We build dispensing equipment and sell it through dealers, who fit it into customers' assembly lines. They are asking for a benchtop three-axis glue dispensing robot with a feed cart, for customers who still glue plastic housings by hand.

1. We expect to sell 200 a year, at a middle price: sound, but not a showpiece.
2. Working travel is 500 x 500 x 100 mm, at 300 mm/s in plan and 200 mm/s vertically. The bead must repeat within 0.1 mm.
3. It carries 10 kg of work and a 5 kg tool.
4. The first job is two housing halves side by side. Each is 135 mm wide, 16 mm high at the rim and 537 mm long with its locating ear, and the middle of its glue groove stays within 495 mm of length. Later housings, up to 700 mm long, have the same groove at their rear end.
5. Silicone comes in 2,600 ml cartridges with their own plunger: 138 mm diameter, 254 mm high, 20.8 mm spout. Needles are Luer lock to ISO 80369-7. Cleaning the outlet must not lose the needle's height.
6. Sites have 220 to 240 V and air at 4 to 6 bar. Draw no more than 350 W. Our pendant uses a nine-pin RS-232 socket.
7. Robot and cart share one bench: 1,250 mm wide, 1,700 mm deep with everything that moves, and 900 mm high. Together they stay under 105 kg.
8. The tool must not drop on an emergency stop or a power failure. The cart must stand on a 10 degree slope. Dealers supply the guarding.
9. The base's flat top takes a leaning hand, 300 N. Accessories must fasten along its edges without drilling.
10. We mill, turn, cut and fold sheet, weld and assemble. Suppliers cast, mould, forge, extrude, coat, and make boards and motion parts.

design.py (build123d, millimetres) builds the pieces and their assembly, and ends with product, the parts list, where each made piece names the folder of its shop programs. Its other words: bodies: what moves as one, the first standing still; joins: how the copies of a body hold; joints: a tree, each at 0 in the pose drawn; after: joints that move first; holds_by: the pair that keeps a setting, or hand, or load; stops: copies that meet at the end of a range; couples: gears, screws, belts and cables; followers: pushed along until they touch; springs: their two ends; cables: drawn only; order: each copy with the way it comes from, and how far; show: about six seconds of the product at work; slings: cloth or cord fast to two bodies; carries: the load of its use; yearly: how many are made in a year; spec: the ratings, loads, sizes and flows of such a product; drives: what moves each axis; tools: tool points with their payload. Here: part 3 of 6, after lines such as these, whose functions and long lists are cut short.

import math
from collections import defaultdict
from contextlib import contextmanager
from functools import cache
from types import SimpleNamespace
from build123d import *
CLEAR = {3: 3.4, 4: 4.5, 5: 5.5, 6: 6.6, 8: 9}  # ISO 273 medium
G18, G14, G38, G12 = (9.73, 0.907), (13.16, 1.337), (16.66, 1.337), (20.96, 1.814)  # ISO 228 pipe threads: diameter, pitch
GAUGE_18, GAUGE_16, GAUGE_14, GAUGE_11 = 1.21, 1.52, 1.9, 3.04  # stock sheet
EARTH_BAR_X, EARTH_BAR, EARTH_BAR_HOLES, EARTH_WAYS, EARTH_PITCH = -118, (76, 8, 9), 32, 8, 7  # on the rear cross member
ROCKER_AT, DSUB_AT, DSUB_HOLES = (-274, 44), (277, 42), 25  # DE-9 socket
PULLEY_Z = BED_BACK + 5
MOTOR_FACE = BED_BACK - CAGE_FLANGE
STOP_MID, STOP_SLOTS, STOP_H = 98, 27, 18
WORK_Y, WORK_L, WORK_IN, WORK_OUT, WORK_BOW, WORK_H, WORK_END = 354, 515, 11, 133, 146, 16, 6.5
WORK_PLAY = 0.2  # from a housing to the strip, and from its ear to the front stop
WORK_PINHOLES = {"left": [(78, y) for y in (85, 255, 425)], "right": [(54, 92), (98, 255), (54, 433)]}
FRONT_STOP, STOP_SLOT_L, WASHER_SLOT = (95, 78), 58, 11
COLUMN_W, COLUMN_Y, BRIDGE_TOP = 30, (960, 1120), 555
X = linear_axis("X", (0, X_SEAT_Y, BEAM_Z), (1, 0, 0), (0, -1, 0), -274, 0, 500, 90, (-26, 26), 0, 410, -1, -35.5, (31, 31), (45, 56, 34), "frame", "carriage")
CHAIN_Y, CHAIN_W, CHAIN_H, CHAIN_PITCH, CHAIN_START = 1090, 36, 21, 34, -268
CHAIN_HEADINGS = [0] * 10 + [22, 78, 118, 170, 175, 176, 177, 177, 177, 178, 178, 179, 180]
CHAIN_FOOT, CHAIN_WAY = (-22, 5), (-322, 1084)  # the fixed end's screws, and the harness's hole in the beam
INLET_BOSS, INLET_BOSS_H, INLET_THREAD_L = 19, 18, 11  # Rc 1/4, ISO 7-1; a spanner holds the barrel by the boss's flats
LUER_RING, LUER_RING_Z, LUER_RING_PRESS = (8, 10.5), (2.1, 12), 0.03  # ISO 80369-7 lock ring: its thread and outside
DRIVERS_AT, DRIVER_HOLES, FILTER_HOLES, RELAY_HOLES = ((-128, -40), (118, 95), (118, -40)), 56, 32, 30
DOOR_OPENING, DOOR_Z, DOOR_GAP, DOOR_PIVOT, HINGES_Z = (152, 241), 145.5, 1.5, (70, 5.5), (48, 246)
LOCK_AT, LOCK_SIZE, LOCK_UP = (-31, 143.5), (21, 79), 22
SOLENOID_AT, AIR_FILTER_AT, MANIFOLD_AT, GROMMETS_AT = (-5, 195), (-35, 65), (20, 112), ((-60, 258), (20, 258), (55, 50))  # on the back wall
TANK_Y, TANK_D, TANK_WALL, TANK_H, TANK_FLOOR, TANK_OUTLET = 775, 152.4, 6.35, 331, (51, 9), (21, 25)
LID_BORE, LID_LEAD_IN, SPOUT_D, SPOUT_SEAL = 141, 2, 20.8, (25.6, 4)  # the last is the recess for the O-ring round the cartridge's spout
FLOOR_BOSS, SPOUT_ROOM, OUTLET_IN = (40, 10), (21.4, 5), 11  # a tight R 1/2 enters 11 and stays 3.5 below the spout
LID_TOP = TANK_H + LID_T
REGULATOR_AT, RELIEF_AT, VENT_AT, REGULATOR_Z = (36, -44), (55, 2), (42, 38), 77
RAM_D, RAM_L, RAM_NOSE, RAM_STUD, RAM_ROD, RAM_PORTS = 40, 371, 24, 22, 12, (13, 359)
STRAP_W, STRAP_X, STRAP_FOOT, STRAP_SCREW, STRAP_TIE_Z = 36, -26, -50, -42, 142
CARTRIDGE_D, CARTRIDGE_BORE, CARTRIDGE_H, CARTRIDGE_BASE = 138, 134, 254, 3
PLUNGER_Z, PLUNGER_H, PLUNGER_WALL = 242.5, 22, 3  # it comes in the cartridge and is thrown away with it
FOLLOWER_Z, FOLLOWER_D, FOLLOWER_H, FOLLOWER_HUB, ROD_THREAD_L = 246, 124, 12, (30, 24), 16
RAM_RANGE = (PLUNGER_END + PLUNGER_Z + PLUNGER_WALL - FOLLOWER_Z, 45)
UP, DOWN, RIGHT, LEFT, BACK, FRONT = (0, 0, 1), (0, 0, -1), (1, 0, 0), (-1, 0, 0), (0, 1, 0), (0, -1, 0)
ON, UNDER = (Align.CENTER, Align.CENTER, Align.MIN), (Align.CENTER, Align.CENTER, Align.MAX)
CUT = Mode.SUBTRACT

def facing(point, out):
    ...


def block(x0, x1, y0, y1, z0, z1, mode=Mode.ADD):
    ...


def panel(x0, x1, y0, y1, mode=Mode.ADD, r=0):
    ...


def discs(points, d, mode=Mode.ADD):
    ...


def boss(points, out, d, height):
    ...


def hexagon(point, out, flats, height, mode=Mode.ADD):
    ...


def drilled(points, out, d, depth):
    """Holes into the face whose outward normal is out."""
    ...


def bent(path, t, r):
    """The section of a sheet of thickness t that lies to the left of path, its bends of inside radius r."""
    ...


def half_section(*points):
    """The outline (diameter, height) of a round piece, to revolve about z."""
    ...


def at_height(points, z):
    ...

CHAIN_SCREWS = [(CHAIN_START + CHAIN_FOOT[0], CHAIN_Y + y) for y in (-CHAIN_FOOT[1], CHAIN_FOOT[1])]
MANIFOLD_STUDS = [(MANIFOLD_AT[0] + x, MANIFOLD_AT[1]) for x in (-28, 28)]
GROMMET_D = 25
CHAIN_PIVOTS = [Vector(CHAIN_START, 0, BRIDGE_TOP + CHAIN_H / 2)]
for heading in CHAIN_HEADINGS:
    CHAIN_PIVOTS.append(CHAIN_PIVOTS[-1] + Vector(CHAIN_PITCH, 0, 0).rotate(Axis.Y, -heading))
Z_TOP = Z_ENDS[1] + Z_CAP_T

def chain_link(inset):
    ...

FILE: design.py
@cache
def make_cable_chain():
    links, end, half = (chain_link(0), chain_link(2)), CHAIN_PIVOTS[-1], CHAIN_W / 2 - 2
    with BuildPart() as chain:
        add([links[k % 2].moved(Location(p, (0, -heading, 0))) for k, (p, heading) in enumerate(zip(CHAIN_PIVOTS, CHAIN_HEADINGS))])
        for side in (-1, 1):  # the fixed end's bracket
            block(CHAIN_START - 30, CHAIN_START, side * (half - 2.5), side * half, BRIDGE_TOP, BRIDGE_TOP + CHAIN_H - 3)
        block(CHAIN_START - 30, CHAIN_START - 12, -half, half, BRIDGE_TOP, BRIDGE_TOP + 2.5)
        drilled([(x, y - CHAIN_Y, BRIDGE_TOP) for x, y in CHAIN_SCREWS], DOWN, CLEAR[4], 2.5)
        drilled([(end.X, CHAIN_W, end.Z)], BACK, 7, 2 * CHAIN_W)
    return chain.part


@cache
def make_chain_end():
    end, half = CHAIN_PIVOTS[-1], CHAIN_W / 2 - 2.5
    with BuildPart() as bracket:
        for side in (-1, 1):
            block(X.at - 12, end.X + 6, side * (half - 2), side * half, end.Z - 8, Z_TOP - 2)
            boss([(end.X, side * half, end.Z)], (0, side, 0), 7, 2.5)
        block(X.at - 12, X.at + 12, -half, half, Z_TOP - 5, Z_TOP)
        drilled([(X.at, y, Z_TOP) for y in (-CHAIN_FOOT[1], CHAIN_FOOT[1])], UP, 4, 5)
    return bracket.part


# ======== Bought: electrics
@cache
def make_stepper_driver():
    with BuildPart() as driver:
        block(-37.5, 37.5, -59, 59, 0, 3)
        block(-37.5, 37.5, -50, 50, 3, 34)
        for y in range(-35, 36, 10):
            block(-30, 15, y - 2, y + 2, 31, 34, CUT)
        for y0, y1 in ((-44, -12), (10, 42)):  # plugs for power and motor, and for the signals
            block(37.5, 47, y0, y1, 12, 26)
        drilled([(0, y, 3) for y in (-DRIVER_HOLES, DRIVER_HOLES)], UP, CLEAR[4], 3)
    return driver.part


def flanged_case(holes, width, height):
    with BuildSketch() as foot:
        SlotCenterToCenter(2 * holes, 12)
        discs([(-holes, 0), (holes, 0)], CLEAR[4], CUT)
    with BuildPart() as case:
        Box(2 * holes - 14, width, height, align=ON)
        fillet(case.edges().filter_by(Axis.Z), 3)
        extrude(foot.sketch, amount=2)
    return case.part


@cache
def make_mains_filter():
    with BuildPart() as case:
        add(flanged_case(FILTER_HOLES, 45, 28))
        block(-0.4, 0.4, -30, 30, 13, 19)  # earth tabs
    return case.part


@cache
def make_filter_terminals():
    with BuildPart() as terminals:
        block(-17, 17, 22.5, 25, 10, 22)
        block(-3, 3, 22.5, 25, 12, 22, CUT)
        with Locations(*[(x, 27, 16) for x in (-12, 12)]):
            Box(0.8, 6, 6.3)
    return terminals.part


@cache
def make_stop_relay():
    with BuildPart() as relay:
        add(flanged_case(RELAY_HOLES, 35, 31))
        with Locations(*[(x, y, 35) for x in (-15, 0, 15) for y in (-9, 9)]):
            Box(0.8, 6.3, 8)
    return relay.part


def earth_way(k):
    return (k - (EARTH_WAYS - 1) / 2) * EARTH_PITCH


@cache
def make_earth_bar():
    ways, h = [earth_way(k) for k in range(EARTH_WAYS)], EARTH_BAR[2]
    with BuildPart() as bar:
        Box(*EARTH_BAR, align=ON)
        boss([(x, 0, h) for x in ways], UP, 5.5, 3)  # a screw for each conductor
        drilled([(x, EARTH_BAR[1] / 2, h / 2) for x in ways], BACK, 4.2, EARTH_BAR[1])
        drilled([(x, 0, h) for x in (-EARTH_BAR_HOLES, EARTH_BAR_HOLES)], UP, CLEAR[4], h)
    return bar.part


MOTOR_PLUG = (3, 13)  # from the motor's side


@cache
def make_motor_plug():
    near, far = MOTOR_PLUG
    with BuildPart() as plug:
        with Locations((0, -STEPPER_NEMA_S / 2, MOTOR_LEADS_Z)):
            block(-8, 8, -near, -far, -4, 4)
            block(-3, 3, -near - 1, -far + 2, 4, 5.5)  # its latch is its key
    return plug.part


def d_shape(w, h):
    with BuildSketch() as shape:
        Trapezoid(w, h, 80, rotation=180)
        fillet(shape.vertices(), h / 4)
    return shape.sketch


@cache
def make_pendant_socket():
    with BuildPart() as shell:
        with BuildSketch():
            RectangleRounded(31, 12.5, 1)
            discs([(-DSUB_HOLES / 2, 0), (DSUB_HOLES / 2, 0)], 3.1, CUT)
        extrude(amount=1)
        extrude(d_shape(17.6, 8), amount=7, dir=UP)
        extrude(d_shape(16.4, 7), amount=7, dir=UP, mode=CUT)
    return shell.part


@cache
def make_pendant_socket_insert():
    with BuildPart() as insert:
        extrude(d_shape(16.4, 7), amount=7, dir=UP)
        block(-8.5, 8.5, -4.5, 4.5, -6, 0)
        drilled([(2.77 * (k - (n - 1) / 2), y, 7) for n, y in ((5, 1.42), (4, -1.42)) for k in range(n)], UP, 1.1, 5)
    return insert.part


@cache
def make_jack_screw():
    with BuildPart() as jack:
        hexagon((0, 0, 0), UP, 5, 5)
        boss([(0, 0, 0)], DOWN, 3, 8)
        drilled([(0, 0, 5)], UP, 2.8, 4)
    return jack.part


@cache
def make_valve_socket():
    with BuildPart() as socket:
        revolve(half_section((0, -12), (12, -12), (12, 0), (15, 0), (15, 2), (12, 2), (12, 7), (9, 7), (9, 0), (0, 0)), Axis.Z)
    return socket.part


@cache
def make_valve_plug():
    with BuildPart() as plug:
        revolve(half_section((0, 0), (8.9, 0), (8.9, 7.2), (12, 7.2), (12, 2.5), (15, 2.5), (15, 12), (11, 12), (11, 26), (8, 32), (0, 32)), Axis.Z)
    return plug.part


@cache
def make_mains_plug():
    with BuildPart() as plug:
        Cylinder(18, 20, align=ON)
        fillet(plug.edges().filter_by(GeomType.CIRCLE), 4)
        boss([(-12, 0, 9)], LEFT, 12, 20)
    return plug.part


@cache
def make_mains_plug_pins():
    with BuildPart() as pins:
        with Locations(*[Location((x, y, 20), (0, 0, turn)) for x, y, turn in ((-7, -4, 30), (7, -4, -30), (0, 9, 0))]):
            Box(1.5, 6.3, 18, align=ON)
    return pins.part


@cache
def make_mains_connector():
    with BuildPart() as connector:
        block(-17, 17, -14, 14, 0, 19)
        fillet(connector.edges().filter_by(Axis.X), 4)
        block(-35, -17, -11.5, 11.5, 1.7, 17.3)
        boss([(17, 0, 9)], RIGHT, 12, 14)
    return connector.part


TIE_LINES = (9.8, 2.1)  # where the air lines lie beside the hose


@cache
def make_cable_tie():
    with BuildPart() as band:
        for grow, mode in ((1, Mode.ADD), (0, CUT)):
            with BuildSketch():
                Circle(7.8 + grow)
                panel(0, TIE_LINES[0] + 2 + grow, -TIE_LINES[1] - 2 - grow, TIE_LINES[1] + 2 + grow, r=2 + grow)
            extrude(amount=1.8, both=True, mode=mode)
        block(-12.5, -8.5, -2.5, 2.5, -2.8, 2.8)
    return band.part


@cache
def make_strap_tie():
    """Round the ram and its strap, with its tail left on."""
    r = RAM_D / 2 - 0.75
    with BuildSketch() as loop:
        Circle(r)
        Polygon((0, r), (STRAP_X, STRAP_W / 2), (STRAP_X, -STRAP_W / 2), (0, -r), align=None)
    with BuildPart() as band:
        extrude(offset(loop.sketch, 1, mode=Mode.PRIVATE) - loop.sketch, amount=1.8, both=True)
        with BuildSketch(Plane.XZ.offset(r)):
            SlotArc(Edge.make_circle(65, start_angle=25, end_angle=90).moved(Pos(0, -65)), 3.4)
        extrude(amount=1)
        block(-2.5, 2.5, -r - 4, -r - 0.5, -2.8, 2.8)
    return band.part

# ======== The customer's work: two moulded housings, each with a groove for the glue
def housing_outline(inset):
    end = inset + WORK_END * (inset > 0)
    low, high, inner, outer = end, WORK_L - end, WORK_IN + inset, WORK_OUT - inset
    with BuildSketch() as outline:
        with BuildLine():
            Polyline((outer, low), (inner, low), (inner, high), (outer, high))
            ThreePointArc((outer, high), (WORK_BOW - inset, WORK_L / 2), (outer, low))
        make_face()
        fillet(outline.vertices(), 16 - inset)
    return outline.sketch


def housing_body(hand):
    extrude(housing_outline(0), amount=WORK_H, dir=UP)
    with BuildSketch() as ear:
        panel(WORK_IN, STOP_MID - FRONT_STOP[0] / 2 - WORK_PLAY, -22, 30, r=8)
    extrude(ear.sketch, amount=WORK_H)
    extrude(Pos(0, 0, WORK_H - 5) * (housing_outline(2.5) - housing_outline(6.5)), amount=5, dir=UP, mode=CUT)
    extrude(Pos(0, 0, 2.5) * housing_outline(9), amount=WORK_H, dir=UP, mode=CUT)
    drilled(at_height(WORK_PINHOLES[hand], 2.5), UP, 3.5, 2.5)


@cache
def make_left_housing():
    with BuildPart() as housing:
        housing_body("left")
        mirror(about=Plane.YZ, mode=Mode.REPLACE)
    return housing.part


@cache
def make_right_housing():
    with BuildPart() as housing:
        housing_body("right")
        with BuildSketch():
            for y in (30, 115, 370, 455):
                panel(39, 71, y, y + 42, r=2)
            with Locations((54, 262)):
                SlotOverall(165, 28, rotation=90)
        extrude(amount=WORK_H, mode=CUT)
        boss([(33, y, 2) for y in (205, 300)], UP, 8, 20)
        drilled([(33, y, 22) for y in (205, 300)], UP, 2.5, 12)
    return housing.part


# ======== Bought: air, glue and cabinet fittings
FITTING_H, ELBOW_H, ELBOW_REACH = 16.5, 12, 16.3


@cache
def tube_socket(tube):
    """The room for a push-in fitting's tube and collar, below its mouth."""
    with BuildPart() as room:
        revolve(half_section((0, 0), (tube + 2, 0), (tube + 2, -3.6), (tube + 3.1, -3.6), (tube + 3.1, -4.6), (tube + 0.2, -4.6), (tube + 0.2, -13), (0, -13)), Axis.Z)
    return room.part


@cache
def make_collar(tube):
    with BuildPart() as collar:
        revolve(half_section((tube + 0.2, -4.5), (tube + 3, -4.5), (tube + 3, -3.7), (tube + 1.9, -3.7), (tube + 1.9, 1.1), (tube + 6, 1.1), (tube + 6, 2.5), (tube + 0.2, 2.5)), Axis.Z)
    return collar.part


@cache
def make_air_fitting(tube):
    with BuildPart() as fitting:
        boss([(0, 0, 0)], UP, 11.8, FITTING_H)
        hexagon((0, 0, 0), UP, 13, 5)
        boss([(0, 0, 0)], DOWN, G18[0], 6)
        drilled([(0, 0, -6)], DOWN, tube - 1.5, FITTING_H)
        add(tube_socket(tube).moved(Pos(0, 0, FITTING_H)), mode=CUT)
    return fitting.part


@cache
def make_air_elbow():
    with BuildPart() as elbow:
        boss([(0, 0, -4)], UP, 5, 4)
        hexagon((0, 0, 0), UP, 8, 4)
        boss([(0, 0, 4)], UP, 10, ELBOW_H - 4)
        boss([(-5.5, 0, ELBOW_H)], RIGHT, 10.5, ELBOW_REACH + 5.5)
        fillet(elbow.edges().group_by(Axis.X)[0], 3)
        drilled([(0, 0, -4)], DOWN, 2.4, ELBOW_H + 4)
        drilled([(ELBOW_REACH, 0, ELBOW_H)], RIGHT, 2.6, ELBOW_REACH + 1.5)
        add(tube_socket(4).moved(facing((ELBOW_REACH, 0, ELBOW_H), RIGHT)), mode=CUT)
    return elbow.part


@cache
def make_silencer():
    with BuildPart() as silencer:
        revolve(half_section((0, -6), (G18[0], -6), (G18[0], 0), (11, 0), (11, 4), (8, 15), (0, 15)), Axis.Z)
        hexagon((0, 0, 0), UP, 12, 4)
        drilled([(0, 0, -6)], DOWN, 6, 16)
    return silencer.part


@cache
def make_exhaust_throttle():
    with BuildPart() as throttle:
        add(make_silencer())
        boss([(0, 0, 15)], UP, 4, 7)  # its needle
        hexagon((0, 0, 15), UP, 7, 2.5)
    return throttle.part


GAUGE_FACE = 29


@cache
def make_gauge():
    with BuildPart() as gauge:
        revolve(half_section((0, -8), (G18[0], -8), (G18[0], 0), (14, 0), (14, 8), (34, 8), (37, 10), (37, 28), (39, 28), (39, 33), (37.5, 34), (34, 34), (34, GAUGE_FACE), (0, GAUGE_FACE)), Axis.Z)
    return gauge.part


@cache
def make_gauge_dial():
    with BuildPart() as dial:
        Cylinder(17, 2, align=ON)
        with Locations((0, 0, 2)):
            with PolarLocations(14, 11, -45, 270, endpoint=True):
                Box(3, 0.6, 0.8, mode=CUT)
        block(-3, 12, -0.6, 0.6, 2, 2.8)
        boss([(0, 0, 2)], UP, 4, 1)
    return dial.part


MANIFOLD_PORTS = (-15, 0)


@cache
def make_manifold():
    with BuildPart() as manifold:
        block(-23, 8, -12, 12, 0, 16)
        block(-32, 32, -5, 5, 0, 2)
        drilled([(x, 12, 9) for x in MANIFOLD_PORTS], BACK, 6.2, 14)
        drilled([(0, -12, 9)], FRONT, 6.2, 14)
        drilled([(x - MANIFOLD_AT[0], 0, 2) for x, y in MANIFOLD_STUDS], UP, CLEAR[3], 2)
    return manifold.part


GLUE_ELBOW_END = INLET_BOSS - 9  # R 1/4, wrenched tight


@cache
def make_glue_elbow():
    with BuildPart() as elbow:
        boss([(GLUE_ELBOW_END, 0, 0)], RIGHT, G14[0], 11)
        block(GLUE_ELBOW_END + 11, 37, -8, 8, -8, 8)
        boss([(29, 0, 8)], UP, 15, 5)
        hexagon((29, 0, 13), UP, 19, 12)
        drilled([(GLUE_ELBOW_END, 0, 0)], LEFT, 8, 32 - GLUE_ELBOW_END)
        drilled([(29, 0, 25)], UP, 8, 27)
        drilled([(29, 0, 25)], UP, 16, 10)
    return elbow.part


@cache
def make_luer_ring():
    (bore, outside), (low, high) = LUER_RING, LUER_RING_Z
    with BuildPart() as ring:
        revolve(half_section((bore, low), (outside - 1.6, low), (outside, low + 3), (outside, high), (bore, high)), Axis.Z)
    return ring.part


OUTLET_Z = TANK_FLOOR[0] - FLOOR_BOSS[1]
OUTLET_DROP, OUTLET_REACH, NIPPLE_IN = OUTLET_Z - TANK_OUTLET[0], 24, 10


@cache
def make_outlet_elbow():
    with BuildPart() as elbow:
        boss([(0, 0, OUTLET_IN)], DOWN, G12[0], OUTLET_IN + OUTLET_DROP)
        block(-12, 12, -12, OUTLET_REACH, -OUTLET_DROP - 12, 12 - OUTLET_DROP)
        drilled([(0, 0, OUTLET_IN)], UP, 12, OUTLET_IN + OUTLET_DROP + 5)
        drilled([(0, OUTLET_REACH, -OUTLET_DROP)], BACK, 12, OUTLET_REACH)
        drilled([(0, OUTLET_REACH, -OUTLET_DROP)], BACK, G38[0], NIPPLE_IN + 3)
    return elbow.part


@cache
def make_hose_connector():
    with BuildPart() as connector:
        hexagon((0, 0, 0), UP, 22, 14)
        boss([(0, 0, 14)], UP, 20, 4)
        hexagon((0, 0, 18), UP, 22, 12)
        drilled([(0, 0, 0)], DOWN, 12, 30)
        drilled([(0, 0, 0)], DOWN, G38[0], NIPPLE_IN + 3)
        drilled([(0, 0, 30)], UP, 16, 12)
    return connector.part


@cache
def make_cartridge():
    with BuildPart() as cartridge:
        revolve(half_section((14, -4.5), (SPOUT_D - 1.5, -4.5), (SPOUT_D, -3.5), (SPOUT_D, 0), (CARTRIDGE_D, 0), (CARTRIDGE_D, CARTRIDGE_H), (CARTRIDGE_BORE + 2, CARTRIDGE_H),
                             (CARTRIDGE_BORE, CARTRIDGE_H - 4), (CARTRIDGE_BORE, CARTRIDGE_BASE), (14, CARTRIDGE_BASE)), Axis.Z)
    return cartridge.part


@cache
def make_cartridge_plunger():
    d, inside = CARTRIDGE_BORE, CARTRIDGE_BORE - 2 * PLUNGER_WALL
    with BuildPart() as plunger:  # a wiping lip at each end of its skirt
        revolve(half_section((0, 0), (d, 0), (d, 3), (d - 1, 4), (d - 1, PLUNGER_H - 4), (d, PLUNGER_H - 3), (d, PLUNGER_H), (d - 2, PLUNGER_H),
                             (inside, PLUNGER_H - 6), (inside, PLUNGER_WALL), (0, PLUNGER_WALL)), Axis.Z)
    return plunger.part


RAM_PISTON = (205, 225)


@cache
def make_ram_cylinder():
    d, cap, top = RAM_D, 25, RAM_PISTON[1] + RAM_RANGE[1]
    with BuildPart() as cylinder:
        revolve(half_section((RAM_ROD + 0.1, -14), (RAM_NOSE, -14), (RAM_NOSE, 0), (d, 0), (d, cap), (d - 1.5, cap), (d - 1.5, RAM_L - cap), (d, RAM_L - cap), (d, RAM_L - 1),
                             (d - 2, RAM_L), (RAM_STUD, RAM_L), (RAM_STUD, RAM_L + 23), (0, RAM_L + 23), (0, top), (32, top), (32, cap), (RAM_ROD + 0.1, cap)), Axis.Z)
        for z in RAM_PORTS:
            block(-d, d, d / 2 - 2, d, z - 8, z + 8, CUT)
            drilled([(0, d / 2 - 2, z)], BACK, G18[0], 8)
        for side in (-1, 1):  # the flats of its pivot end
            block(side * 8, side * d, -d, d, RAM_L + 10, RAM_L + 23, CUT)
    return cylinder.part


RAM_END = FOLLOWER_Z + FOLLOWER_HUB[1] - LID_TOP


@cache
def make_ram_rod():
    with BuildPart() as rod:
        revolve(half_section((0, RAM_END - ROD_THREAD_L), (10, RAM_END - ROD_THREAD_L), (10, RAM_END), (RAM_ROD - 0.6, RAM_END), (RAM_ROD, RAM_END + 1),
                             (RAM_ROD, RAM_PISTON[0]), (31.9, RAM_PISTON[0]), (31.9, RAM_PISTON[1]), (0, RAM_PISTON[1])), Axis.Z)
    return rod.part


REGULATOR_BODY = (-22, 14, 17, 23)  # from and to along x, half its depth, half its height


@cache
def make_regulator():
    left, right, deep, high = REGULATOR_BODY
    z = REGULATOR_Z
    with BuildPart() as regulator:
        block(left, right, -deep, deep, z - high, z + high)
        fillet(regulator.edges().filter_by(Axis.X), 4)
        hexagon((right, 0, z), RIGHT, 42, 18)
        with Locations(facing((right + 18, 0, z), RIGHT)):
            Cone(21, 14, 7, align=ON)
        boss([(right, 0, z)], RIGHT, 27, 64)
        boss([(0, 0, -9)], UP, G14[0], z - high + 9)  # its stem, with a swivel union
        for low, tall in ((0, 10), (20, 12), (42, 8)):
            hexagon((0, 0, low), UP, 17, tall)
        drilled([(0, 0, z + high)], UP, G18[0], 11)
        drilled([(right + 64, 0, z)], RIGHT, 8, 20)
        drilled([(0, -deep, z - 6)], FRONT, G18[0], 8)
        drilled([(left, 0, z)], LEFT, G18[0], 8)  # its second gauge port, at the tank's pressure
        drilled([(0, 0, -9)], DOWN, 6, z)
    return regulator.part


@cache
def make_regulator_knob():
    with BuildPart() as knob:
        revolve(half_section((0, -14), (8, -14), (8, 0), (14, 0), (14, 4), (8, 4), (8, 16), (44, 16), (54, 19), (54, 29), (48, 32), (0, 32)), Axis.Z)
        with Locations((0, 0, 24)):
            with PolarLocations(33, 8):
                Cylinder(8, 17, mode=CUT)
    return knob.part


@cache
def make_lid_valve():
    with BuildPart() as valve:
        boss([(0, 0, -9)], UP, G14[0], 25)
        hexagon((0, 0, 0), UP, 15, 8)
        drilled([(0, 0, -9)], DOWN, 6, 20)
    return valve.part


@cache
def make_relief_cap():
    with BuildPart() as cap:
        revolve(half_section((0, 16), (G14[0], 16), (G14[0], 10), (16, 10), (16, 38), (10, 42), (0, 42)), Axis.Z)
    return cap.part


@cache
def make_vent_lever():
    with BuildPart() as lever:
        boss([(0, 0, 16)], UP, 12, 14)
        block(-4, 26, -3, 3, 30, 48)
        fillet(lever.edges().filter_by(Axis.Y).group_by(Axis.Z)[-1], 5)
    return lever.part


HAND_VALVE_PORTS, HAND_VALVE_EXHAUSTS = (-18, -33, -48), (-24, -42)


@cache
def make_hand_valve():
    with BuildPart() as valve:
        block(-11, 11, -16, 16, -56, 0)
        boss([(0, 0, 0)], UP, 14, 11)
        for z in HAND_VALVE_PORTS:
            drilled([(0, 16, z)], BACK, 6.2, 12)
        drilled([(0, -16, z) for z in HAND_VALVE_EXHAUSTS], FRONT, G18[0], 8)
        drilled([(0, 0, 11)], UP, 6.1, 20)
    return valve.part


@cache
def make_hand_valve_knob():
    with BuildPart() as knob:
        revolve(half_section((0, -4), (6, -4), (6, 19), (12, 19), (12, 30), (22, 33), (22, 37), (18, 39), (0, 39)), Axis.Z)
    return knob.part


@cache
def make_air_filter():
    with BuildPart() as air_filter:
        block(-33, 33, 25, 35, 0, 2)
        block(-20, 20, 0, 40, 2, 42)
        boss([(0, 0, 22)], FRONT, 32, 55)  # bowl
        boss([(0, 40, 22)], BACK, 28, 30)  # knob
        boss([(0, 12, 2)], DOWN, 12, 20)  # the plug for the shop's air, through the wall
        drilled([(0, 12, -18)], DOWN, 7, 42)
        drilled([(20, 12, 22)], RIGHT, 6.2, 20)
        drilled([(x, 30, 2) for x in (-27, 27)], UP, CLEAR[3], 2)
    return air_filter.part


@cache
def make_grommet():
    d, t = GROMMET_D, GAUGE_16
    with BuildPart() as grommet:
        revolve(half_section((d - 4, -t - 2), (d + 3, -t - 2), (d + 3, -t), (d, -t), (d, 0), (d + 5, 0), (d + 5, 2), (d - 4, 2)), Axis.Z)
    return grommet.part


@cache
def make_bush(d, wall):
    """Its four fingers snap in behind the wall."""
    barb, end = -wall - 0.1, -wall - 2
    with BuildPart() as bush:
        revolve(half_section((d - 2, end), (d - 0.6, end), (d + 0.8, barb), (d - 0.1, barb), (d - 0.1, 0), (d + 3, 0), (d + 3, 1.2), (d - 1, 1.2), (d - 2, 0.6)), Axis.Z)
        with PolarLocations(0, 2, 45, 180):
            Box(2 * d, 1.2, -end, align=UNDER, mode=CUT)
    return bush.part


HINGE_H = 10


@cache
def make_hinge_leaf():
    t, (x, y) = GAUGE_16, DOOR_PIVOT
    with BuildPart() as leaf:
        with BuildSketch():
            discs([DOOR_PIVOT], 7)
            panel(x - 1.5, x + 1.5, y, 17)
            panel(x - 1.5, x + 14, 14, 17)
            panel(x + 11, x + 14, t, 17)
            panel(x + 9, x + 19, t, t + 2.5)
        extrude(amount=-HINGE_H)
        drilled([(x, y, 0)], UP, 4, HINGE_H)
    return leaf.part


@cache
def make_hinge_pin():
    with BuildPart() as pin:
        revolve(half_section((0, -HINGE_H), (3, -HINGE_H), (4, 0.5 - HINGE_H), (4, HINGE_H + 0.3), (6, HINGE_H + 0.3), (6, HINGE_H + 1.5), (0, HINGE_H + 1.5)), Axis.Z)
    return pin.part


@cache
def make_hinge_knuckle():
    t, (x, y) = GAUGE_16, DOOR_PIVOT
    with BuildPart() as knuckle:
        with BuildSketch(Plane.XY.offset(0.05)):
            discs([DOOR_PIVOT], 7)
            panel(x - 22, x + 1, t, t + 2.5)
            discs([DOOR_PIVOT], 4.1, CUT)
        extrude(amount=HINGE_H)
    return knuckle.part


@cache
def make_lock_body():
    with BuildPart() as lock:
        with BuildSketch():
            with Locations((0, -LOCK_UP)):
                RectangleRounded(*LOCK_SIZE, 1.5)
        extrude(amount=3)
        boss([(0, 0, 0)], DOWN, 16, 10)
        boss([(0, -2 * LOCK_UP, 0)], DOWN, 8, 1.4)
        drilled([(0, 0, 3)], UP, 8.1, 13)
        block(-7.1, 7.1, -46.1, -30.9, 0.8, 3, CUT)
    return lock.part


@cache
def make_lock_button():
    with BuildPart() as button:
        block(-7, 7, -46, -31, 2.4, 4.5)
    return button.part


@cache
def make_lock_handle():
    with BuildPart() as handle:
        block(-7, 7, -30, 6, 3.05, 4.5)
        boss([(0, 0, 3.05)], DOWN, 8, 13.15)
        block(-2.75, 2.75, -2.75, 2.75, -12.1, -10.1)
        drilled([(0, 0, -12.1)], DOWN, 4, 9)
    return handle.part


@cache
def make_lock_tongue():
    reach, t = -DOOR_OPENING[0] / 2 - LOCK_AT[0], GAUGE_16
    with BuildPart() as tongue:
        extrude(Plane.XZ * bent([(9, -10.1), (reach + 14, -10.1), (reach + 14, -t), (reach - 9, -t)], 2, 1), amount=8, both=True)
        block(-2.8, 2.8, -2.8, 2.8, -12.1, -10.1, CUT)
    return tongue.part


# ======== Bought: units as sold
STEPPER_NEMA_S = 56.4  # side of the square flange
STEPPER_NEMA_L = 76  # body length behind the flange's face
STEPPER_NEMA_P = 47.14  # pitch of the four screw holes
STEPPER_NEMA_HOLE = 5.1  # screw hole: thread's diameter (NEMA 8 to 17, tapped) or through hole (23, 34)
STEPPER_NEMA_DEEP = 5  # depth of the screw hole
STEPPER_NEMA_PILOT = 38.1  # centring boss's diameter
STEPPER_NEMA_PH = 1.6  # centring boss's height
STEPPER_NEMA_D = 8  # shaft diameter
STEPPER_NEMA_SL = 42  # shaft's length from the flange's face
STEPPER_NEMA_FLAT = 7.5  # from the flat, or the keyway's floor, to the shaft's far side; equal to D if round
STEPPER_NEMA_CUT = 8  # width of the flat or keyway
STEPPER_NEMA_CL = 8  # length of the flat, which lies under the pulley's hub
STEPPER_NEMA_FRONT = 5  # front end cap's thickness
STEPPER_NEMA_REAR = 14  # rear end cap's thickness
STEPPER_NEMA_CH = 4  # chamfer of the four corners
STEPPER_NEMA_HEAD = 4.8  # room cut in the corners for screw heads, radius; 0 if the holes are tapped
STEPPER_NEMA_WIRE = 1.5  # lead's outer diameter
MOTOR_LEADS_Z = STEPPER_NEMA_REAR * 0.6 - STEPPER_NEMA_L


def stepper_nema_helper(top, tall):
    """A length of the body behind the flange, with room for the screw heads."""
    with BuildPart() as block:
        with Locations((0, 0, top - tall / 2)):
            Box(STEPPER_NEMA_S, STEPPER_NEMA_S, tall)
        chamfer(block.edges().filter_by(Axis.Z), STEPPER_NEMA_CH)
        if STEPPER_NEMA_HEAD:
            for a in (45, 135, 225, 315):
                with Locations(Location((0, 0, 0), (0, 0, a)) * Location((STEPPER_NEMA_P * 0.7071, 0, top - tall / 2))):
                    Cylinder(STEPPER_NEMA_HEAD, tall, mode=Mode.SUBTRACT)
                    Box(STEPPER_NEMA_S, 2 * STEPPER_NEMA_HEAD, tall, align=(Align.MIN, Align.CENTER, Align.CENTER), mode=Mode.SUBTRACT)
    return block.part


@cache
def make_stepper_nema_caps():
    with BuildPart() as caps:
        with Locations((0, 0, -STEPPER_NEMA_FRONT / 2)):
            Box(STEPPER_NEMA_S, STEPPER_NEMA_S, STEPPER_NEMA_FRONT)
        chamfer(caps.edges().filter_by(Axis.Z), STEPPER_NEMA_CH)
        with Locations((0, 0, STEPPER_NEMA_PH / 2)):
            Cylinder(STEPPER_NEMA_PILOT / 2, STEPPER_NEMA_PH)
        with Locations((0, 0, STEPPER_NEMA_PH)):
            Hole(STEPPER_NEMA_D / 2 + 0.1, STEPPER_NEMA_PH + STEPPER_NEMA_FRONT - 1)
            CounterBoreHole(STEPPER_NEMA_D / 2 + 0.1, STEPPER_NEMA_D * 0.9, 0.6, STEPPER_NEMA_PH + 1)  # shallow recess in front of the bearing
        with Locations(*[(x, y, 0) for x in (-STEPPER_NEMA_P / 2, STEPPER_NEMA_P / 2) for y in (-STEPPER_NEMA_P / 2, STEPPER_NEMA_P / 2)]):
            Hole(STEPPER_NEMA_HOLE / 2, STEPPER_NEMA_DEEP)
        add(stepper_nema_helper(STEPPER_NEMA_REAR - STEPPER_NEMA_L, STEPPER_NEMA_REAR))
        with Locations((0, -STEPPER_NEMA_S / 2, STEPPER_NEMA_REAR * 0.6 - STEPPER_NEMA_L)):
            Box(4 * STEPPER_NEMA_WIRE + 1.5, 4, STEPPER_NEMA_WIRE + 1.5, mode=Mode.SUBTRACT)  # where the leads come out
        if not STEPPER_NEMA_HEAD:
            with Locations(*[(x, y, -STEPPER_NEMA_L + 0.6) for x in (-STEPPER_NEMA_P / 2, STEPPER_NEMA_P / 2) for y in (-STEPPER_NEMA_P / 2, STEPPER_NEMA_P / 2)]):
                Cylinder((STEPPER_NEMA_S - STEPPER_NEMA_P) / 4, 1.2, mode=Mode.SUBTRACT)  # the case screws' heads lie in these
    return caps.part


@cache
def make_stepper_nema_stator():
    return stepper_nema_helper(-STEPPER_NEMA_FRONT, STEPPER_NEMA_L - STEPPER_NEMA_FRONT - STEPPER_NEMA_REAR)


@cache
def make_stepper_nema_shaft():
    low = 1.2 - STEPPER_NEMA_FRONT
    with BuildPart() as shaft:
        with Locations((0, 0, (STEPPER_NEMA_SL + low) / 2)):
            Cylinder(STEPPER_NEMA_D / 2, STEPPER_NEMA_SL - low)
        chamfer(shaft.edges().group_by(Axis.Z)[-1], 0.06 * STEPPER_NEMA_D)
        if STEPPER_NEMA_FLAT < STEPPER_NEMA_D:
            with Locations((0, STEPPER_NEMA_FLAT - STEPPER_NEMA_D / 2, PULLEY_Z - MOTOR_FACE + STEPPER_NEMA_CL / 2)):
                Box(STEPPER_NEMA_CUT, STEPPER_NEMA_D, STEPPER_NEMA_CL, align=(Align.CENTER, Align.MIN, Align.CENTER), mode=Mode.SUBTRACT)
    return shaft.part


@cache
def make_stepper_nema_leads():
    with BuildPart() as leads:
        boss([(k * STEPPER_NEMA_WIRE * 1.05, 2 - STEPPER_NEMA_S / 2, MOTOR_LEADS_Z) for k in (-1.5, -0.5, 0.5, 1.5)], FRONT, STEPPER_NEMA_WIRE, 2 + MOTOR_PLUG[0])
    return leads.part


POWER_SUPPLY_ENCLOSED_L = 215  # length
POWER_SUPPLY_ENCLOSED_W = 115  # width
POWER_SUPPLY_ENCLOSED_H = 30  # height
POWER_SUPPLY_ENCLOSED_HOLES = [[-75.0, -25.0], [-75.0, 25.0], [75.0, -25.0], [75.0, 25.0]]  # threaded holes in the base, x and y
POWER_SUPPLY_ENCLOSED_THREAD = 4  # their thread
POWER_SUPPLY_ENCLOSED_SCREW_IN = 4  # how deep a screw may enter the base
POWER_SUPPLY_ENCLOSED_ENDS = 9  # screw terminals
POWER_SUPPLY_ENCLOSED_PITCH = 9.5  # terminals, centre to centre
POWER_SUPPLY_ENCLOSED_STEP = 17  # length of the terminals' end
POWER_SUPPLY_ENCLOSED_VENTS = [14, 12]  # ventilation holes along and across
POWER_SUPPLY_ENCLOSED_VENT_X = 26.5  # middle of the ventilation holes
POWER_SUPPLY_ENCLOSED_FAN = [60]  # fan diameter; none if it cools by itself


@cache
def make_power_supply_enclosed_supply():
    edge = POWER_SUPPLY_ENCLOSED_L / 2 - POWER_SUPPLY_ENCLOSED_STEP  # the cover ends here, the terminals begin
    side = -POWER_SUPPLY_ENCLOSED_W / 2 + 3 + POWER_SUPPLY_ENCLOSED_ENDS * POWER_SUPPLY_ENCLOSED_PITCH / 2  # middle of the terminals
    low = Align.CENTER, Align.CENTER, Align.MIN
    with BuildPart() as supply:
        with Locations((-POWER_SUPPLY_ENCLOSED_STEP / 2, 0, 0)):
            Box(POWER_SUPPLY_ENCLOSED_L - POWER_SUPPLY_ENCLOSED_STEP, POWER_SUPPLY_ENCLOSED_W, POWER_SUPPLY_ENCLOSED_H, align=low)
        Box(POWER_SUPPLY_ENCLOSED_L, POWER_SUPPLY_ENCLOSED_W, 1.5, align=low)
        with Locations((edge + POWER_SUPPLY_ENCLOSED_STEP / 2 - 1, side, 0)):
            Box(POWER_SUPPLY_ENCLOSED_STEP - 2, POWER_SUPPLY_ENCLOSED_ENDS * POWER_SUPPLY_ENCLOSED_PITCH + 1.5, POWER_SUPPLY_ENCLOSED_H - 13, align=low)
        with Locations(*[(edge + POWER_SUPPLY_ENCLOSED_STEP / 2 - 1, side + (k - POWER_SUPPLY_ENCLOSED_ENDS / 2) * POWER_SUPPLY_ENCLOSED_PITCH, 0) for k in range(POWER_SUPPLY_ENCLOSED_ENDS + 1)]):
            Box(POWER_SUPPLY_ENCLOSED_STEP - 2, 1.5, POWER_SUPPLY_ENCLOSED_H - 5, align=low)
        with Locations(*[(edge + POWER_SUPPLY_ENCLOSED_STEP / 2, side + (k + 0.5 - POWER_SUPPLY_ENCLOSED_ENDS / 2) * POWER_SUPPLY_ENCLOSED_PITCH, POWER_SUPPLY_ENCLOSED_H - 13) for k in range(POWER_SUPPLY_ENCLOSED_ENDS)]):
            Cylinder(POWER_SUPPLY_ENCLOSED_PITCH * 0.35, 2.5, align=low)  # terminal screws
        with Locations(*[(edge + POWER_SUPPLY_ENCLOSED_STEP / 2, side + (k + 0.5 - POWER_SUPPLY_ENCLOSED_ENDS / 2) * POWER_SUPPLY_ENCLOSED_PITCH, POWER_SUPPLY_ENCLOSED_H - 10.5) for k in range(POWER_SUPPLY_ENCLOSED_ENDS)]):
            Box(POWER_SUPPLY_ENCLOSED_PITCH * 0.6, 1, 1.6, mode=Mode.SUBTRACT)
        with Locations(Location((edge, POWER_SUPPLY_ENCLOSED_W / 2 - 5, POWER_SUPPLY_ENCLOSED_H / 2), (0, 90, 0))):
            Cylinder(2.5, 4, align=low)  # trims the output voltage
        with Locations((POWER_SUPPLY_ENCLOSED_VENT_X, 0, POWER_SUPPLY_ENCLOSED_H)):
            with GridLocations(8, 8, *POWER_SUPPLY_ENCLOSED_VENTS):
                Cylinder(2.5, 2, mode=Mode.SUBTRACT)
        for fan in POWER_SUPPLY_ENCLOSED_FAN:
            with BuildSketch(Plane.XY.offset(POWER_SUPPLY_ENCLOSED_H)):
                with Locations((-POWER_SUPPLY_ENCLOSED_L / 2 + fan / 2 + 8, 0)):
                    for r in (1, 0.78, 0.56):
                        Circle(r * fan / 2)
                        Circle(r * fan / 2 - 4, mode=Mode.SUBTRACT)
                    Rectangle(fan, 3, mode=Mode.SUBTRACT)
                    Rectangle(3, fan, mode=Mode.SUBTRACT)
            extrude(amount=-1, mode=Mode.SUBTRACT)
        with Locations(*[(x, y, 0) for x, y in POWER_SUPPLY_ENCLOSED_HOLES]):
            Cylinder(POWER_SUPPLY_ENCLOSED_THREAD / 2, POWER_SUPPLY_ENCLOSED_SCREW_IN, align=low, mode=Mode.SUBTRACT)
    return supply.part


@cache
def make_power_supply_enclosed_terminal_cover():
    edge = POWER_SUPPLY_ENCLOSED_L / 2 - POWER_SUPPLY_ENCLOSED_STEP
    with BuildPart() as cover:
        with Locations((edge + 0.3, -POWER_SUPPLY_ENCLOSED_W / 2 + 3 + POWER_SUPPLY_ENCLOSED_ENDS * POWER_SUPPLY_ENCLOSED_PITCH / 2, POWER_SUPPLY_ENCLOSED_H - 0.5)):
            Box(POWER_SUPPLY_ENCLOSED_STEP - 0.3, POWER_SUPPLY_ENCLOSED_ENDS * POWER_SUPPLY_ENCLOSED_PITCH + 1.5, 1.2, align=(Align.MIN, Align.CENTER, Align.MAX))
        with Locations((POWER_SUPPLY_ENCLOSED_L / 2, -POWER_SUPPLY_ENCLOSED_W / 2 + 3 + POWER_SUPPLY_ENCLOSED_ENDS * POWER_SUPPLY_ENCLOSED_PITCH / 2, POWER_SUPPLY_ENCLOSED_H - 0.5)):
            Box(1.2, POWER_SUPPLY_ENCLOSED_ENDS * POWER_SUPPLY_ENCLOSED_PITCH + 1.5, 7, align=(Align.MAX, Align.CENTER, Align.MAX))
    return cover.part


LIT_ROCKER_SWITCH_L = 31  # rim length, in front of the panel
LIT_ROCKER_SWITCH_W = 25  # rim width
LIT_ROCKER_SWITCH_RIM = 2.2  # rim thickness
LIT_ROCKER_SWITCH_CUT_L = 28.5  # cut-out length
LIT_ROCKER_SWITCH_CUT_W = 22  # cut-out width
LIT_ROCKER_SWITCH_PANEL_MIN = 0.8  # thinnest panel
LIT_ROCKER_SWITCH_PANEL_MAX = 3  # thickest panel
LIT_ROCKER_SWITCH_DEPTH = 17  # body depth behind the panel's front, without the tabs
LIT_ROCKER_SWITCH_TILT = 8  # tilt of the rocker to either side
LIT_ROCKER_SWITCH_TAB_W = 6.3  # width of the push-on tabs
LIT_ROCKER_SWITCH_TAB_L = 9  # length of the tabs
LIT_ROCKER_SWITCH_TABS = [[0, -5.5], [0, 5.5], [10, -5.5], [10, 5.5]]  # tabs' places, x and y


@cache
def make_lit_rocker_switch_housing():
    with BuildPart() as housing:
        with Locations((0, 0, LIT_ROCKER_SWITCH_RIM / 2)):
            Box(LIT_ROCKER_SWITCH_L, LIT_ROCKER_SWITCH_W, LIT_ROCKER_SWITCH_RIM)
        fillet(housing.edges().filter_by(Axis.Z), 1)
        chamfer(housing.faces().sort_by(Axis.Z)[-1].edges(), 0.5)
        with Locations((0, 0, -LIT_ROCKER_SWITCH_DEPTH / 2)):
            Box(LIT_ROCKER_SWITCH_CUT_L - 0.3, LIT_ROCKER_SWITCH_CUT_W - 0.3, LIT_ROCKER_SWITCH_DEPTH)
        with BuildSketch(Plane.XZ):  # snap wedges at both ends; their slopes take every panel thickness
            end = LIT_ROCKER_SWITCH_CUT_L / 2
            Polygon((end - 0.2, -LIT_ROCKER_SWITCH_PANEL_MIN), (end + 0.1, -LIT_ROCKER_SWITCH_PANEL_MIN), (end + 0.6, -LIT_ROCKER_SWITCH_PANEL_MAX), (end - 0.2, -LIT_ROCKER_SWITCH_DEPTH * 0.65), align=None)
            mirror(about=Plane.YZ)
        extrude(amount=LIT_ROCKER_SWITCH_CUT_W * 0.22, both=True)
        with Locations((0, 0, -2.5 - LIT_ROCKER_SWITCH_L / 10)):  # well for the rocker
            Box(LIT_ROCKER_SWITCH_CUT_L - 2.3, LIT_ROCKER_SWITCH_CUT_W - 1.7, LIT_ROCKER_SWITCH_L, align=(Align.CENTER, Align.CENTER, Align.MIN), mode=Mode.SUBTRACT)
        with Locations(Location((0, 0, LIT_ROCKER_SWITCH_RIM / 2), (90, 0, 0))):
            Cylinder(0.65, LIT_ROCKER_SWITCH_CUT_W - 0.8, mode=Mode.SUBTRACT)  # the rocker's pivots snap in here
        with Locations(*[(x, y, -LIT_ROCKER_SWITCH_DEPTH - LIT_ROCKER_SWITCH_TAB_L / 2) for x, y in LIT_ROCKER_SWITCH_TABS]):
            Box(0.8, LIT_ROCKER_SWITCH_TAB_W, LIT_ROCKER_SWITCH_TAB_L)
        with Locations(*[Location((x, y, -LIT_ROCKER_SWITCH_DEPTH - LIT_ROCKER_SWITCH_TAB_L * 0.6), (0, 90, 0)) for x, y in LIT_ROCKER_SWITCH_TABS]):
            Cylinder(LIT_ROCKER_SWITCH_TAB_W / 7, 2, mode=Mode.SUBTRACT)
    return housing.part


@cache
def make_lit_rocker_switch_rocker():
    r, slope = LIT_ROCKER_SWITCH_CUT_L / 2 - 1.3, math.tan(math.radians(LIT_ROCKER_SWITCH_TILT))
    top = LIT_ROCKER_SWITCH_RIM / 2 + 0.3  # height of the V's bottom above the pivot
    with BuildPart() as level:
        with BuildSketch(Plane.XZ):
            Circle(r)
            Polygon((0, top), (r, top + r * slope), (r, -2), (-r, -2), (-r, top + r * slope), align=None, mode=Mode.INTERSECT)
        extrude(amount=LIT_ROCKER_SWITCH_CUT_W / 2 - 1, both=True)
        with Locations(Location((0, 0, 0), (90, 0, 0))):
            Cylinder(0.6, LIT_ROCKER_SWITCH_CUT_W - 0.9)
        with BuildSketch(Plane(Location((0.55 * r, 0, top + 0.55 * r * slope), (0, -LIT_ROCKER_SWITCH_TILT, 0)))):
            Rectangle(r * 0.4, 0.6)  # I: on
        extrude(amount=-0.2, mode=Mode.SUBTRACT)
        with BuildSketch(Plane(Location((-0.55 * r, 0, top + 0.55 * r * slope), (0, LIT_ROCKER_SWITCH_TILT, 0)))):
            Circle(r * 0.2)  # O: off
            Circle(r * 0.2 - 0.5, mode=Mode.SUBTRACT)
        extrude(amount=-0.2, mode=Mode.SUBTRACT)
    with BuildPart() as rocker:
        with Locations(Location((0, 0, LIT_ROCKER_SWITCH_RIM / 2), (0, -LIT_ROCKER_SWITCH_TILT, 0))):
            add(level.part)
    return rocker.part


PANEL_PUSH_BUTTON_BARREL = 19  # barrel thread, major diameter
PANEL_PUSH_BUTTON_HEAD = 22  # head diameter
PANEL_PUSH_BUTTON_HEAD_H = 2  # head height
PANEL_PUSH_BUTTON_BUTTON = 14.5  # button diameter
PANEL_PUSH_BUTTON_RAISE = 0.3  # how far the button stands above the head
PANEL_PUSH_BUTTON_TRAVEL = 2.5  # button travel
PANEL_PUSH_BUTTON_THREAD_L = 16  # threaded length behind the panel's front
PANEL_PUSH_BUTTON_DEPTH = 30  # depth behind the panel's front, without the tabs
PANEL_PUSH_BUTTON_TABS = [[-4.75, 0], [0, 0], [4.75, 0]]  # tabs' places, x and y
PANEL_PUSH_BUTTON_TAB_L = 7  # tab length
PANEL_PUSH_BUTTON_NUT = 22  # nut across flats
PANEL_PUSH_BUTTON_PANEL = 2  # panel thickness for which the nut is drawn
PANEL_PUSH_BUTTON_RING = []  # diameter of the light ring, on lit sizes


@cache
def make_panel_push_button_body():
    with BuildPart() as body:
        with Locations((0, 0, PANEL_PUSH_BUTTON_HEAD_H / 2)):
            Cylinder(PANEL_PUSH_BUTTON_HEAD / 2, PANEL_PUSH_BUTTON_HEAD_H)
        chamfer(body.edges().sort_by(Axis.Z)[-1], 0.8)
        with Locations((0, 0, -PANEL_PUSH_BUTTON_THREAD_L / 2)):
            Cylinder(PANEL_PUSH_BUTTON_BARREL / 2, PANEL_PUSH_BUTTON_THREAD_L)
        with Locations((0, 0, -PANEL_PUSH_BUTTON_DEPTH / 2)):
            Cylinder(PANEL_PUSH_BUTTON_BARREL / 2 - 1, PANEL_PUSH_BUTTON_DEPTH)  # plastic switch block
        with Locations(*[(x, y, -PANEL_PUSH_BUTTON_DEPTH - PANEL_PUSH_BUTTON_TAB_L / 2) for x, y in PANEL_PUSH_BUTTON_TABS]):
            Box(0.5, 2.2 if PANEL_PUSH_BUTTON_BARREL < 14 else 2.8, PANEL_PUSH_BUTTON_TAB_L)
        with Locations(*[Location((x, y, -PANEL_PUSH_BUTTON_DEPTH - PANEL_PUSH_BUTTON_TAB_L + 2), (0, 90, 0)) for x, y in PANEL_PUSH_BUTTON_TABS]):
            Cylinder(0.6, 1, mode=Mode.SUBTRACT)
        for ring in PANEL_PUSH_BUTTON_RING:  # light ring round the button
            with Locations((0, 0, PANEL_PUSH_BUTTON_HEAD_H)):
                Cylinder(ring / 2, 0.5, mode=Mode.SUBTRACT)
        with Locations((0, 0, PANEL_PUSH_BUTTON_HEAD_H - 2.6 - PANEL_PUSH_BUTTON_TRAVEL)):
            Cylinder(PANEL_PUSH_BUTTON_BUTTON / 2 + 0.1, 9, align=(Align.CENTER, Align.CENTER, Align.MIN), mode=Mode.SUBTRACT)
    return body.part


@cache
def make_panel_push_button_button():
    with BuildPart() as button:
        with Locations((0, 0, PANEL_PUSH_BUTTON_HEAD_H - 2.5)):
            Cylinder(PANEL_PUSH_BUTTON_BUTTON / 2, 2.5 + PANEL_PUSH_BUTTON_RAISE, align=(Align.CENTER, Align.CENTER, Align.MIN))
        fillet(button.edges().sort_by(Axis.Z)[-1], 0.25)
    return button.part


@cache
def make_panel_push_button_nut():
    with BuildPart() as nut:
        with BuildSketch(Plane.XY.offset(-PANEL_PUSH_BUTTON_PANEL)):
            RegularPolygon(PANEL_PUSH_BUTTON_NUT / 2, 6, major_radius=False)
            Circle(PANEL_PUSH_BUTTON_BARREL / 2 + 0.04, mode=Mode.SUBTRACT)
        extrude(amount=-3)
    return nut.part


EMERGENCY_STOP_D = 16  # threaded body in the hole
EMERGENCY_STOP_COLLAR = 20  # collar diameter
EMERGENCY_STOP_COLLAR_H = 5  # collar height
EMERGENCY_STOP_HEAD = 30  # mushroom head diameter
EMERGENCY_STOP_HEAD_H = 14  # head height
EMERGENCY_STOP_RISE = 27  # head's top above the panel, without a key
EMERGENCY_STOP_TRAVEL = 4  # travel to the latch
EMERGENCY_STOP_KEY_D = 0  # lock barrel in the head, 0 for twist release
EMERGENCY_STOP_PANEL = 2  # panel thickness that it is drawn for
EMERGENCY_STOP_MAX_PANEL = 3.5  # thickest panel
EMERGENCY_STOP_NUT = 20  # fixing ring diameter
EMERGENCY_STOP_NUT_H = 4  # fixing ring height
EMERGENCY_STOP_DEEP = 28  # depth behind the panel's front, without solder tabs
EMERGENCY_STOP_BLOCK_W = 8.8  # width of one contact block
EMERGENCY_STOP_BLOCK_L = 17.8  # length of the contact blocks
EMERGENCY_STOP_BLOCKS = 2  # contact blocks side by side
EMERGENCY_STOP_SCREW = 0  # head of a terminal screw, turned from behind (0: solder tabs)
EMERGENCY_STOP_TERM_W = 2.8  # solder tab's width (0: screw terminals)
EMERGENCY_STOP_TERM_T = 0.5  # solder tab's thickness
EMERGENCY_STOP_TERM_L = 6  # solder tab's length


@cache
def make_emergency_stop_body():
    with BuildPart() as body:
        Cylinder(EMERGENCY_STOP_COLLAR / 2, EMERGENCY_STOP_COLLAR_H, align=(Align.CENTER, Align.CENTER, Align.MIN))
        fillet(body.edges().group_by(Axis.Z)[-1], 1.2)
        Cylinder(EMERGENCY_STOP_D / 2, EMERGENCY_STOP_MAX_PANEL + EMERGENCY_STOP_NUT_H + 2, rotation=(180, 0, 0), align=(Align.CENTER, Align.CENTER, Align.MIN))
        with Locations((0, 0, EMERGENCY_STOP_COLLAR_H)):
            Cylinder(0.41 * EMERGENCY_STOP_D + 0.15, 2 * EMERGENCY_STOP_TRAVEL + 2, mode=Mode.SUBTRACT)  # the head's stem slides here
    return body.part


@cache
def make_emergency_stop_head():
    with BuildPart() as head:
        with Locations((0, 0, EMERGENCY_STOP_RISE - EMERGENCY_STOP_HEAD_H / 2)):
            Cylinder(EMERGENCY_STOP_HEAD / 2, EMERGENCY_STOP_HEAD_H)
        fillet(head.edges().group_by(Axis.Z)[-1], 0.5 * EMERGENCY_STOP_HEAD_H)
        fillet(head.edges().group_by(Axis.Z)[0], 1.5)
        with Locations((0, 0, EMERGENCY_STOP_COLLAR_H - 0.8)):
            Cylinder(0.41 * EMERGENCY_STOP_D, EMERGENCY_STOP_RISE - EMERGENCY_STOP_COLLAR_H - 2, align=(Align.CENTER, Align.CENTER, Align.MIN))
        if EMERGENCY_STOP_KEY_D:
            with Locations((0, 0, EMERGENCY_STOP_RISE - 1)):
                Cylinder(EMERGENCY_STOP_KEY_D / 2, 5, align=(Align.CENTER, Align.CENTER, Align.MIN))
            with Locations((0, 0, EMERGENCY_STOP_RISE + 4)):
                Box(2, 0.55 * EMERGENCY_STOP_KEY_D, 6, mode=Mode.SUBTRACT)  # keyway
        else:
            with BuildSketch(Plane.XY.offset(EMERGENCY_STOP_RISE)):  # arrows that show the way to turn
                for a in (0, 120, 240):
                    SlotArc(CenterArc((0, 0), 0.19 * EMERGENCY_STOP_HEAD, a, 60), 0.035 * EMERGENCY_STOP_HEAD)
                    with Locations(Location((0.19 * EMERGENCY_STOP_HEAD * math.cos(math.radians(a)), 0.19 * EMERGENCY_STOP_HEAD * math.sin(math.radians(a)), 0), (0, 0, a + 30))):
                        RegularPolygon(0.07 * EMERGENCY_STOP_HEAD, 3)
            extrude(amount=-0.7, mode=Mode.SUBTRACT)
    return head.part

@cache
def make_emergency_stop_nut():
    with BuildPart() as nut:
        with Locations((0, 0, -EMERGENCY_STOP_PANEL - EMERGENCY_STOP_NUT_H / 2)):
            Cylinder(EMERGENCY_STOP_NUT / 2, EMERGENCY_STOP_NUT_H)
            with PolarLocations(EMERGENCY_STOP_NUT / 2, 12):
                Cylinder(0.05 * EMERGENCY_STOP_NUT, EMERGENCY_STOP_NUT_H, mode=Mode.SUBTRACT)
            Cylinder(EMERGENCY_STOP_D / 2, EMERGENCY_STOP_NUT_H, mode=Mode.SUBTRACT)
    return nut.part


@cache
def make_emergency_stop_contacts():
    top = -EMERGENCY_STOP_MAX_PANEL - EMERGENCY_STOP_NUT_H - 2
    with BuildPart() as contacts:
        with Locations((0, 0, top - 3)):
            Box(EMERGENCY_STOP_COLLAR, EMERGENCY_STOP_COLLAR, 6)  # coupling on the body's end
        fillet(contacts.edges().filter_by(Axis.Z), 2)
        with Locations((0, 0, (top - 6 - EMERGENCY_STOP_DEEP) / 2)):
            with GridLocations(EMERGENCY_STOP_BLOCK_W, 0, EMERGENCY_STOP_BLOCKS, 1):
                Box(EMERGENCY_STOP_BLOCK_W - 0.3, EMERGENCY_STOP_BLOCK_L, EMERGENCY_STOP_DEEP + top - 6)
        if EMERGENCY_STOP_SCREW:
            with GridLocations(EMERGENCY_STOP_BLOCK_W, EMERGENCY_STOP_BLOCK_L, EMERGENCY_STOP_BLOCKS, 2):
                with Locations((0, 0, 8 - EMERGENCY_STOP_DEEP)):
                    Box(4.5, 12, 4.5, mode=Mode.SUBTRACT)  # the wire goes in at the block's end
            with GridLocations(EMERGENCY_STOP_BLOCK_W, EMERGENCY_STOP_BLOCK_L - 10, EMERGENCY_STOP_BLOCKS, 2):
                with Locations((0, 0, -EMERGENCY_STOP_DEEP)):
                    Cylinder(EMERGENCY_STOP_SCREW / 2 + 0.5, 6, mode=Mode.SUBTRACT)
                with Locations((0, 0, 2.2 - EMERGENCY_STOP_DEEP)):
                    Cylinder(EMERGENCY_STOP_SCREW / 2, 2.4)  # terminal screw, sunk
                with Locations((0, 0, 1 - EMERGENCY_STOP_DEEP)):
                    Box(EMERGENCY_STOP_SCREW, 1, 1.6, mode=Mode.SUBTRACT)
        else:
            with Locations((0, 0, -EMERGENCY_STOP_DEEP - EMERGENCY_STOP_TERM_L / 2)):
                with GridLocations(EMERGENCY_STOP_BLOCK_W, EMERGENCY_STOP_BLOCK_L - 1.6 * EMERGENCY_STOP_TERM_W, EMERGENCY_STOP_BLOCKS, 2):
                    Box(EMERGENCY_STOP_TERM_W, EMERGENCY_STOP_TERM_T, EMERGENCY_STOP_TERM_L)
    return contacts.part


IEC_INLET_W = 31  # overall width
IEC_INLET_H = 36  # overall height
IEC_INLET_CORE = 31  # width of the flange without its screw lugs
IEC_INLET_T = 3  # flange thickness
IEC_INLET_CUT_W = 27.5  # cut-out width
IEC_INLET_CUT_H = 32  # cut-out height
IEC_INLET_CUT_R = 2  # largest corner radius of the cut-out
IEC_INLET_SCREWS = []  # screws from the middle, along x; none if it snaps in
IEC_INLET_SCREW = 3.4  # screw hole, countersunk for M3
IEC_INLET_CLIPS = [-1, 1]  # sides with a snap, -1 and 1; none if it is screwed
IEC_INLET_PANEL = 1.5  # panel thickness (snap-in: exact, screwed: the most)
IEC_INLET_INLET_Y = 5  # middle of the inlet above the middle of the cut-out
IEC_INLET_FUSE_Y = [-10.2]  # middle of the fuse drawer; none without a fuse
IEC_INLET_BEHIND = 24  # depth of the body behind the panel's outside
IEC_INLET_TAB = 6.3  # tab width, 0.8 thick
IEC_INLET_TAB_L = 8  # tab length


@cache
def make_iec_inlet_inlet():
    floor = IEC_INLET_T - 16.5  # the pins stand on it
    with BuildPart() as inlet:
        with BuildSketch():
            RectangleRounded(IEC_INLET_CORE, IEC_INLET_H, 2)
            for x in IEC_INLET_SCREWS:
                with Locations((x, 0)):
                    Circle(IEC_INLET_W / 2 - abs(x))
            make_hull()
        extrude(amount=IEC_INLET_T)
        with BuildSketch():
            RectangleRounded(IEC_INLET_CUT_W - 0.4, IEC_INLET_CUT_H - 0.4, IEC_INLET_CUT_R + 0.3)
        extrude(amount=-IEC_INLET_BEHIND)
        with BuildSketch(Plane.XY.offset(IEC_INLET_T)):
            with Locations((0, IEC_INLET_INLET_Y)):
                Polygon((-12.3, -8.3), (12.3, -8.3), (12.3, 3.3), (7.3, 8.3), (-7.3, 8.3), (-12.3, 3.3), align=None)
        extrude(amount=-16.5, mode=Mode.SUBTRACT)
        with Locations((-7, IEC_INLET_INLET_Y - 2, floor - 0.5), (7, IEC_INLET_INLET_Y - 2, floor - 0.5), (0, IEC_INLET_INLET_Y + 2, floor - 0.5)):
            Box(2, 4, 15.5, align=(Align.CENTER, Align.CENTER, Align.MIN))
        with Locations((-7, IEC_INLET_INLET_Y - 2, -IEC_INLET_BEHIND), (7, IEC_INLET_INLET_Y - 2, -IEC_INLET_BEHIND), (0, IEC_INLET_INLET_Y + 2, -IEC_INLET_BEHIND)):
            Box(0.8, IEC_INLET_TAB, 2 * IEC_INLET_TAB_L)
        for x in IEC_INLET_SCREWS:
            with Locations((x, 0, IEC_INLET_T)):
                CounterSinkHole(IEC_INLET_SCREW / 2, 3.2)
        for side in IEC_INLET_CLIPS:  # snaps that spring out behind the panel
            with BuildSketch(Plane.XZ):
                Polygon((side * (IEC_INLET_CUT_W / 2 - 0.5), -IEC_INLET_PANEL - 0.1), (side * (IEC_INLET_CUT_W / 2 + 1), -IEC_INLET_PANEL - 0.1), (side * (IEC_INLET_CUT_W / 2 - 0.5), -IEC_INLET_PANEL - 7), align=None)
            extrude(amount=4, both=True)
        for y in IEC_INLET_FUSE_Y:
            with BuildSketch(Plane.XY.offset(IEC_INLET_T)):
                with Locations((0, y)):
                    Rectangle(24, 8)
                    Rectangle(23, 7, mode=Mode.SUBTRACT)
                with Locations((0, y + 3)):
                    Rectangle(7, 2)  # notch to pull the drawer out
            extrude(amount=-1.5, mode=Mode.SUBTRACT)
    return inlet.part


FAN_S = 60  # side of the square frame
FAN_T = 25  # depth of the frame
FAN_P = 50  # pitch of the four screw holes
FAN_HOLE = 4.3  # screw hole
FAN_FL = 4  # thickness of each of the two flanges
FAN_BORE = 57  # air duct's inner diameter
FAN_HUB = 31  # rotor hub's diameter
FAN_BLADES = 7  # blades
FAN_ARMS = 3  # struts that hold the motor
FAN_ARM = 3  # depth of the struts
FAN_WIRE = 1.2  # lead's outer diameter


@cache
def make_fan_frame():
    with BuildPart() as frame:
        with BuildSketch(Plane.XY, Plane.XY.offset(FAN_T - FAN_FL)):
            RectangleRounded(FAN_S, FAN_S, (FAN_S - FAN_P) * 0.42)
        extrude(amount=FAN_FL)
        with Locations((0, 0, FAN_T / 2)):
            Cylinder(FAN_S / 2 - 0.2, FAN_T)
            Cylinder(FAN_BORE / 2, FAN_T, mode=Mode.SUBTRACT)
        with Locations((0, 0, FAN_ARM / 2)):
            Cylinder(FAN_HUB / 2, FAN_ARM)  # motor's base, with the circuit board inside
        reach = (FAN_BORE + 1 - FAN_HUB) / 2 + 1
        for k in range(FAN_ARMS):
            with Locations(Location((0, 0, 0), (0, 0, 360 / FAN_ARMS * k - 90)) * Location((FAN_HUB / 2 - 1 + reach / 2, 0, FAN_ARM / 2))):
                Box(reach, 2 * FAN_WIRE + 1.4, FAN_ARM)
        with Locations(*[(x, y, FAN_T / 2) for x in (-FAN_P / 2, FAN_P / 2) for y in (-FAN_P / 2, FAN_P / 2)]):
            Cylinder(FAN_HOLE / 2, FAN_T, mode=Mode.SUBTRACT)
        with Locations((0, -FAN_HUB / 2 + 1 - FAN_S / 2, FAN_WIRE / 2)):
            Box(2 * FAN_WIRE + 0.1, FAN_S, FAN_WIRE + 0.1, mode=Mode.SUBTRACT)  # the leads' channel, out through the flange
    return frame.part
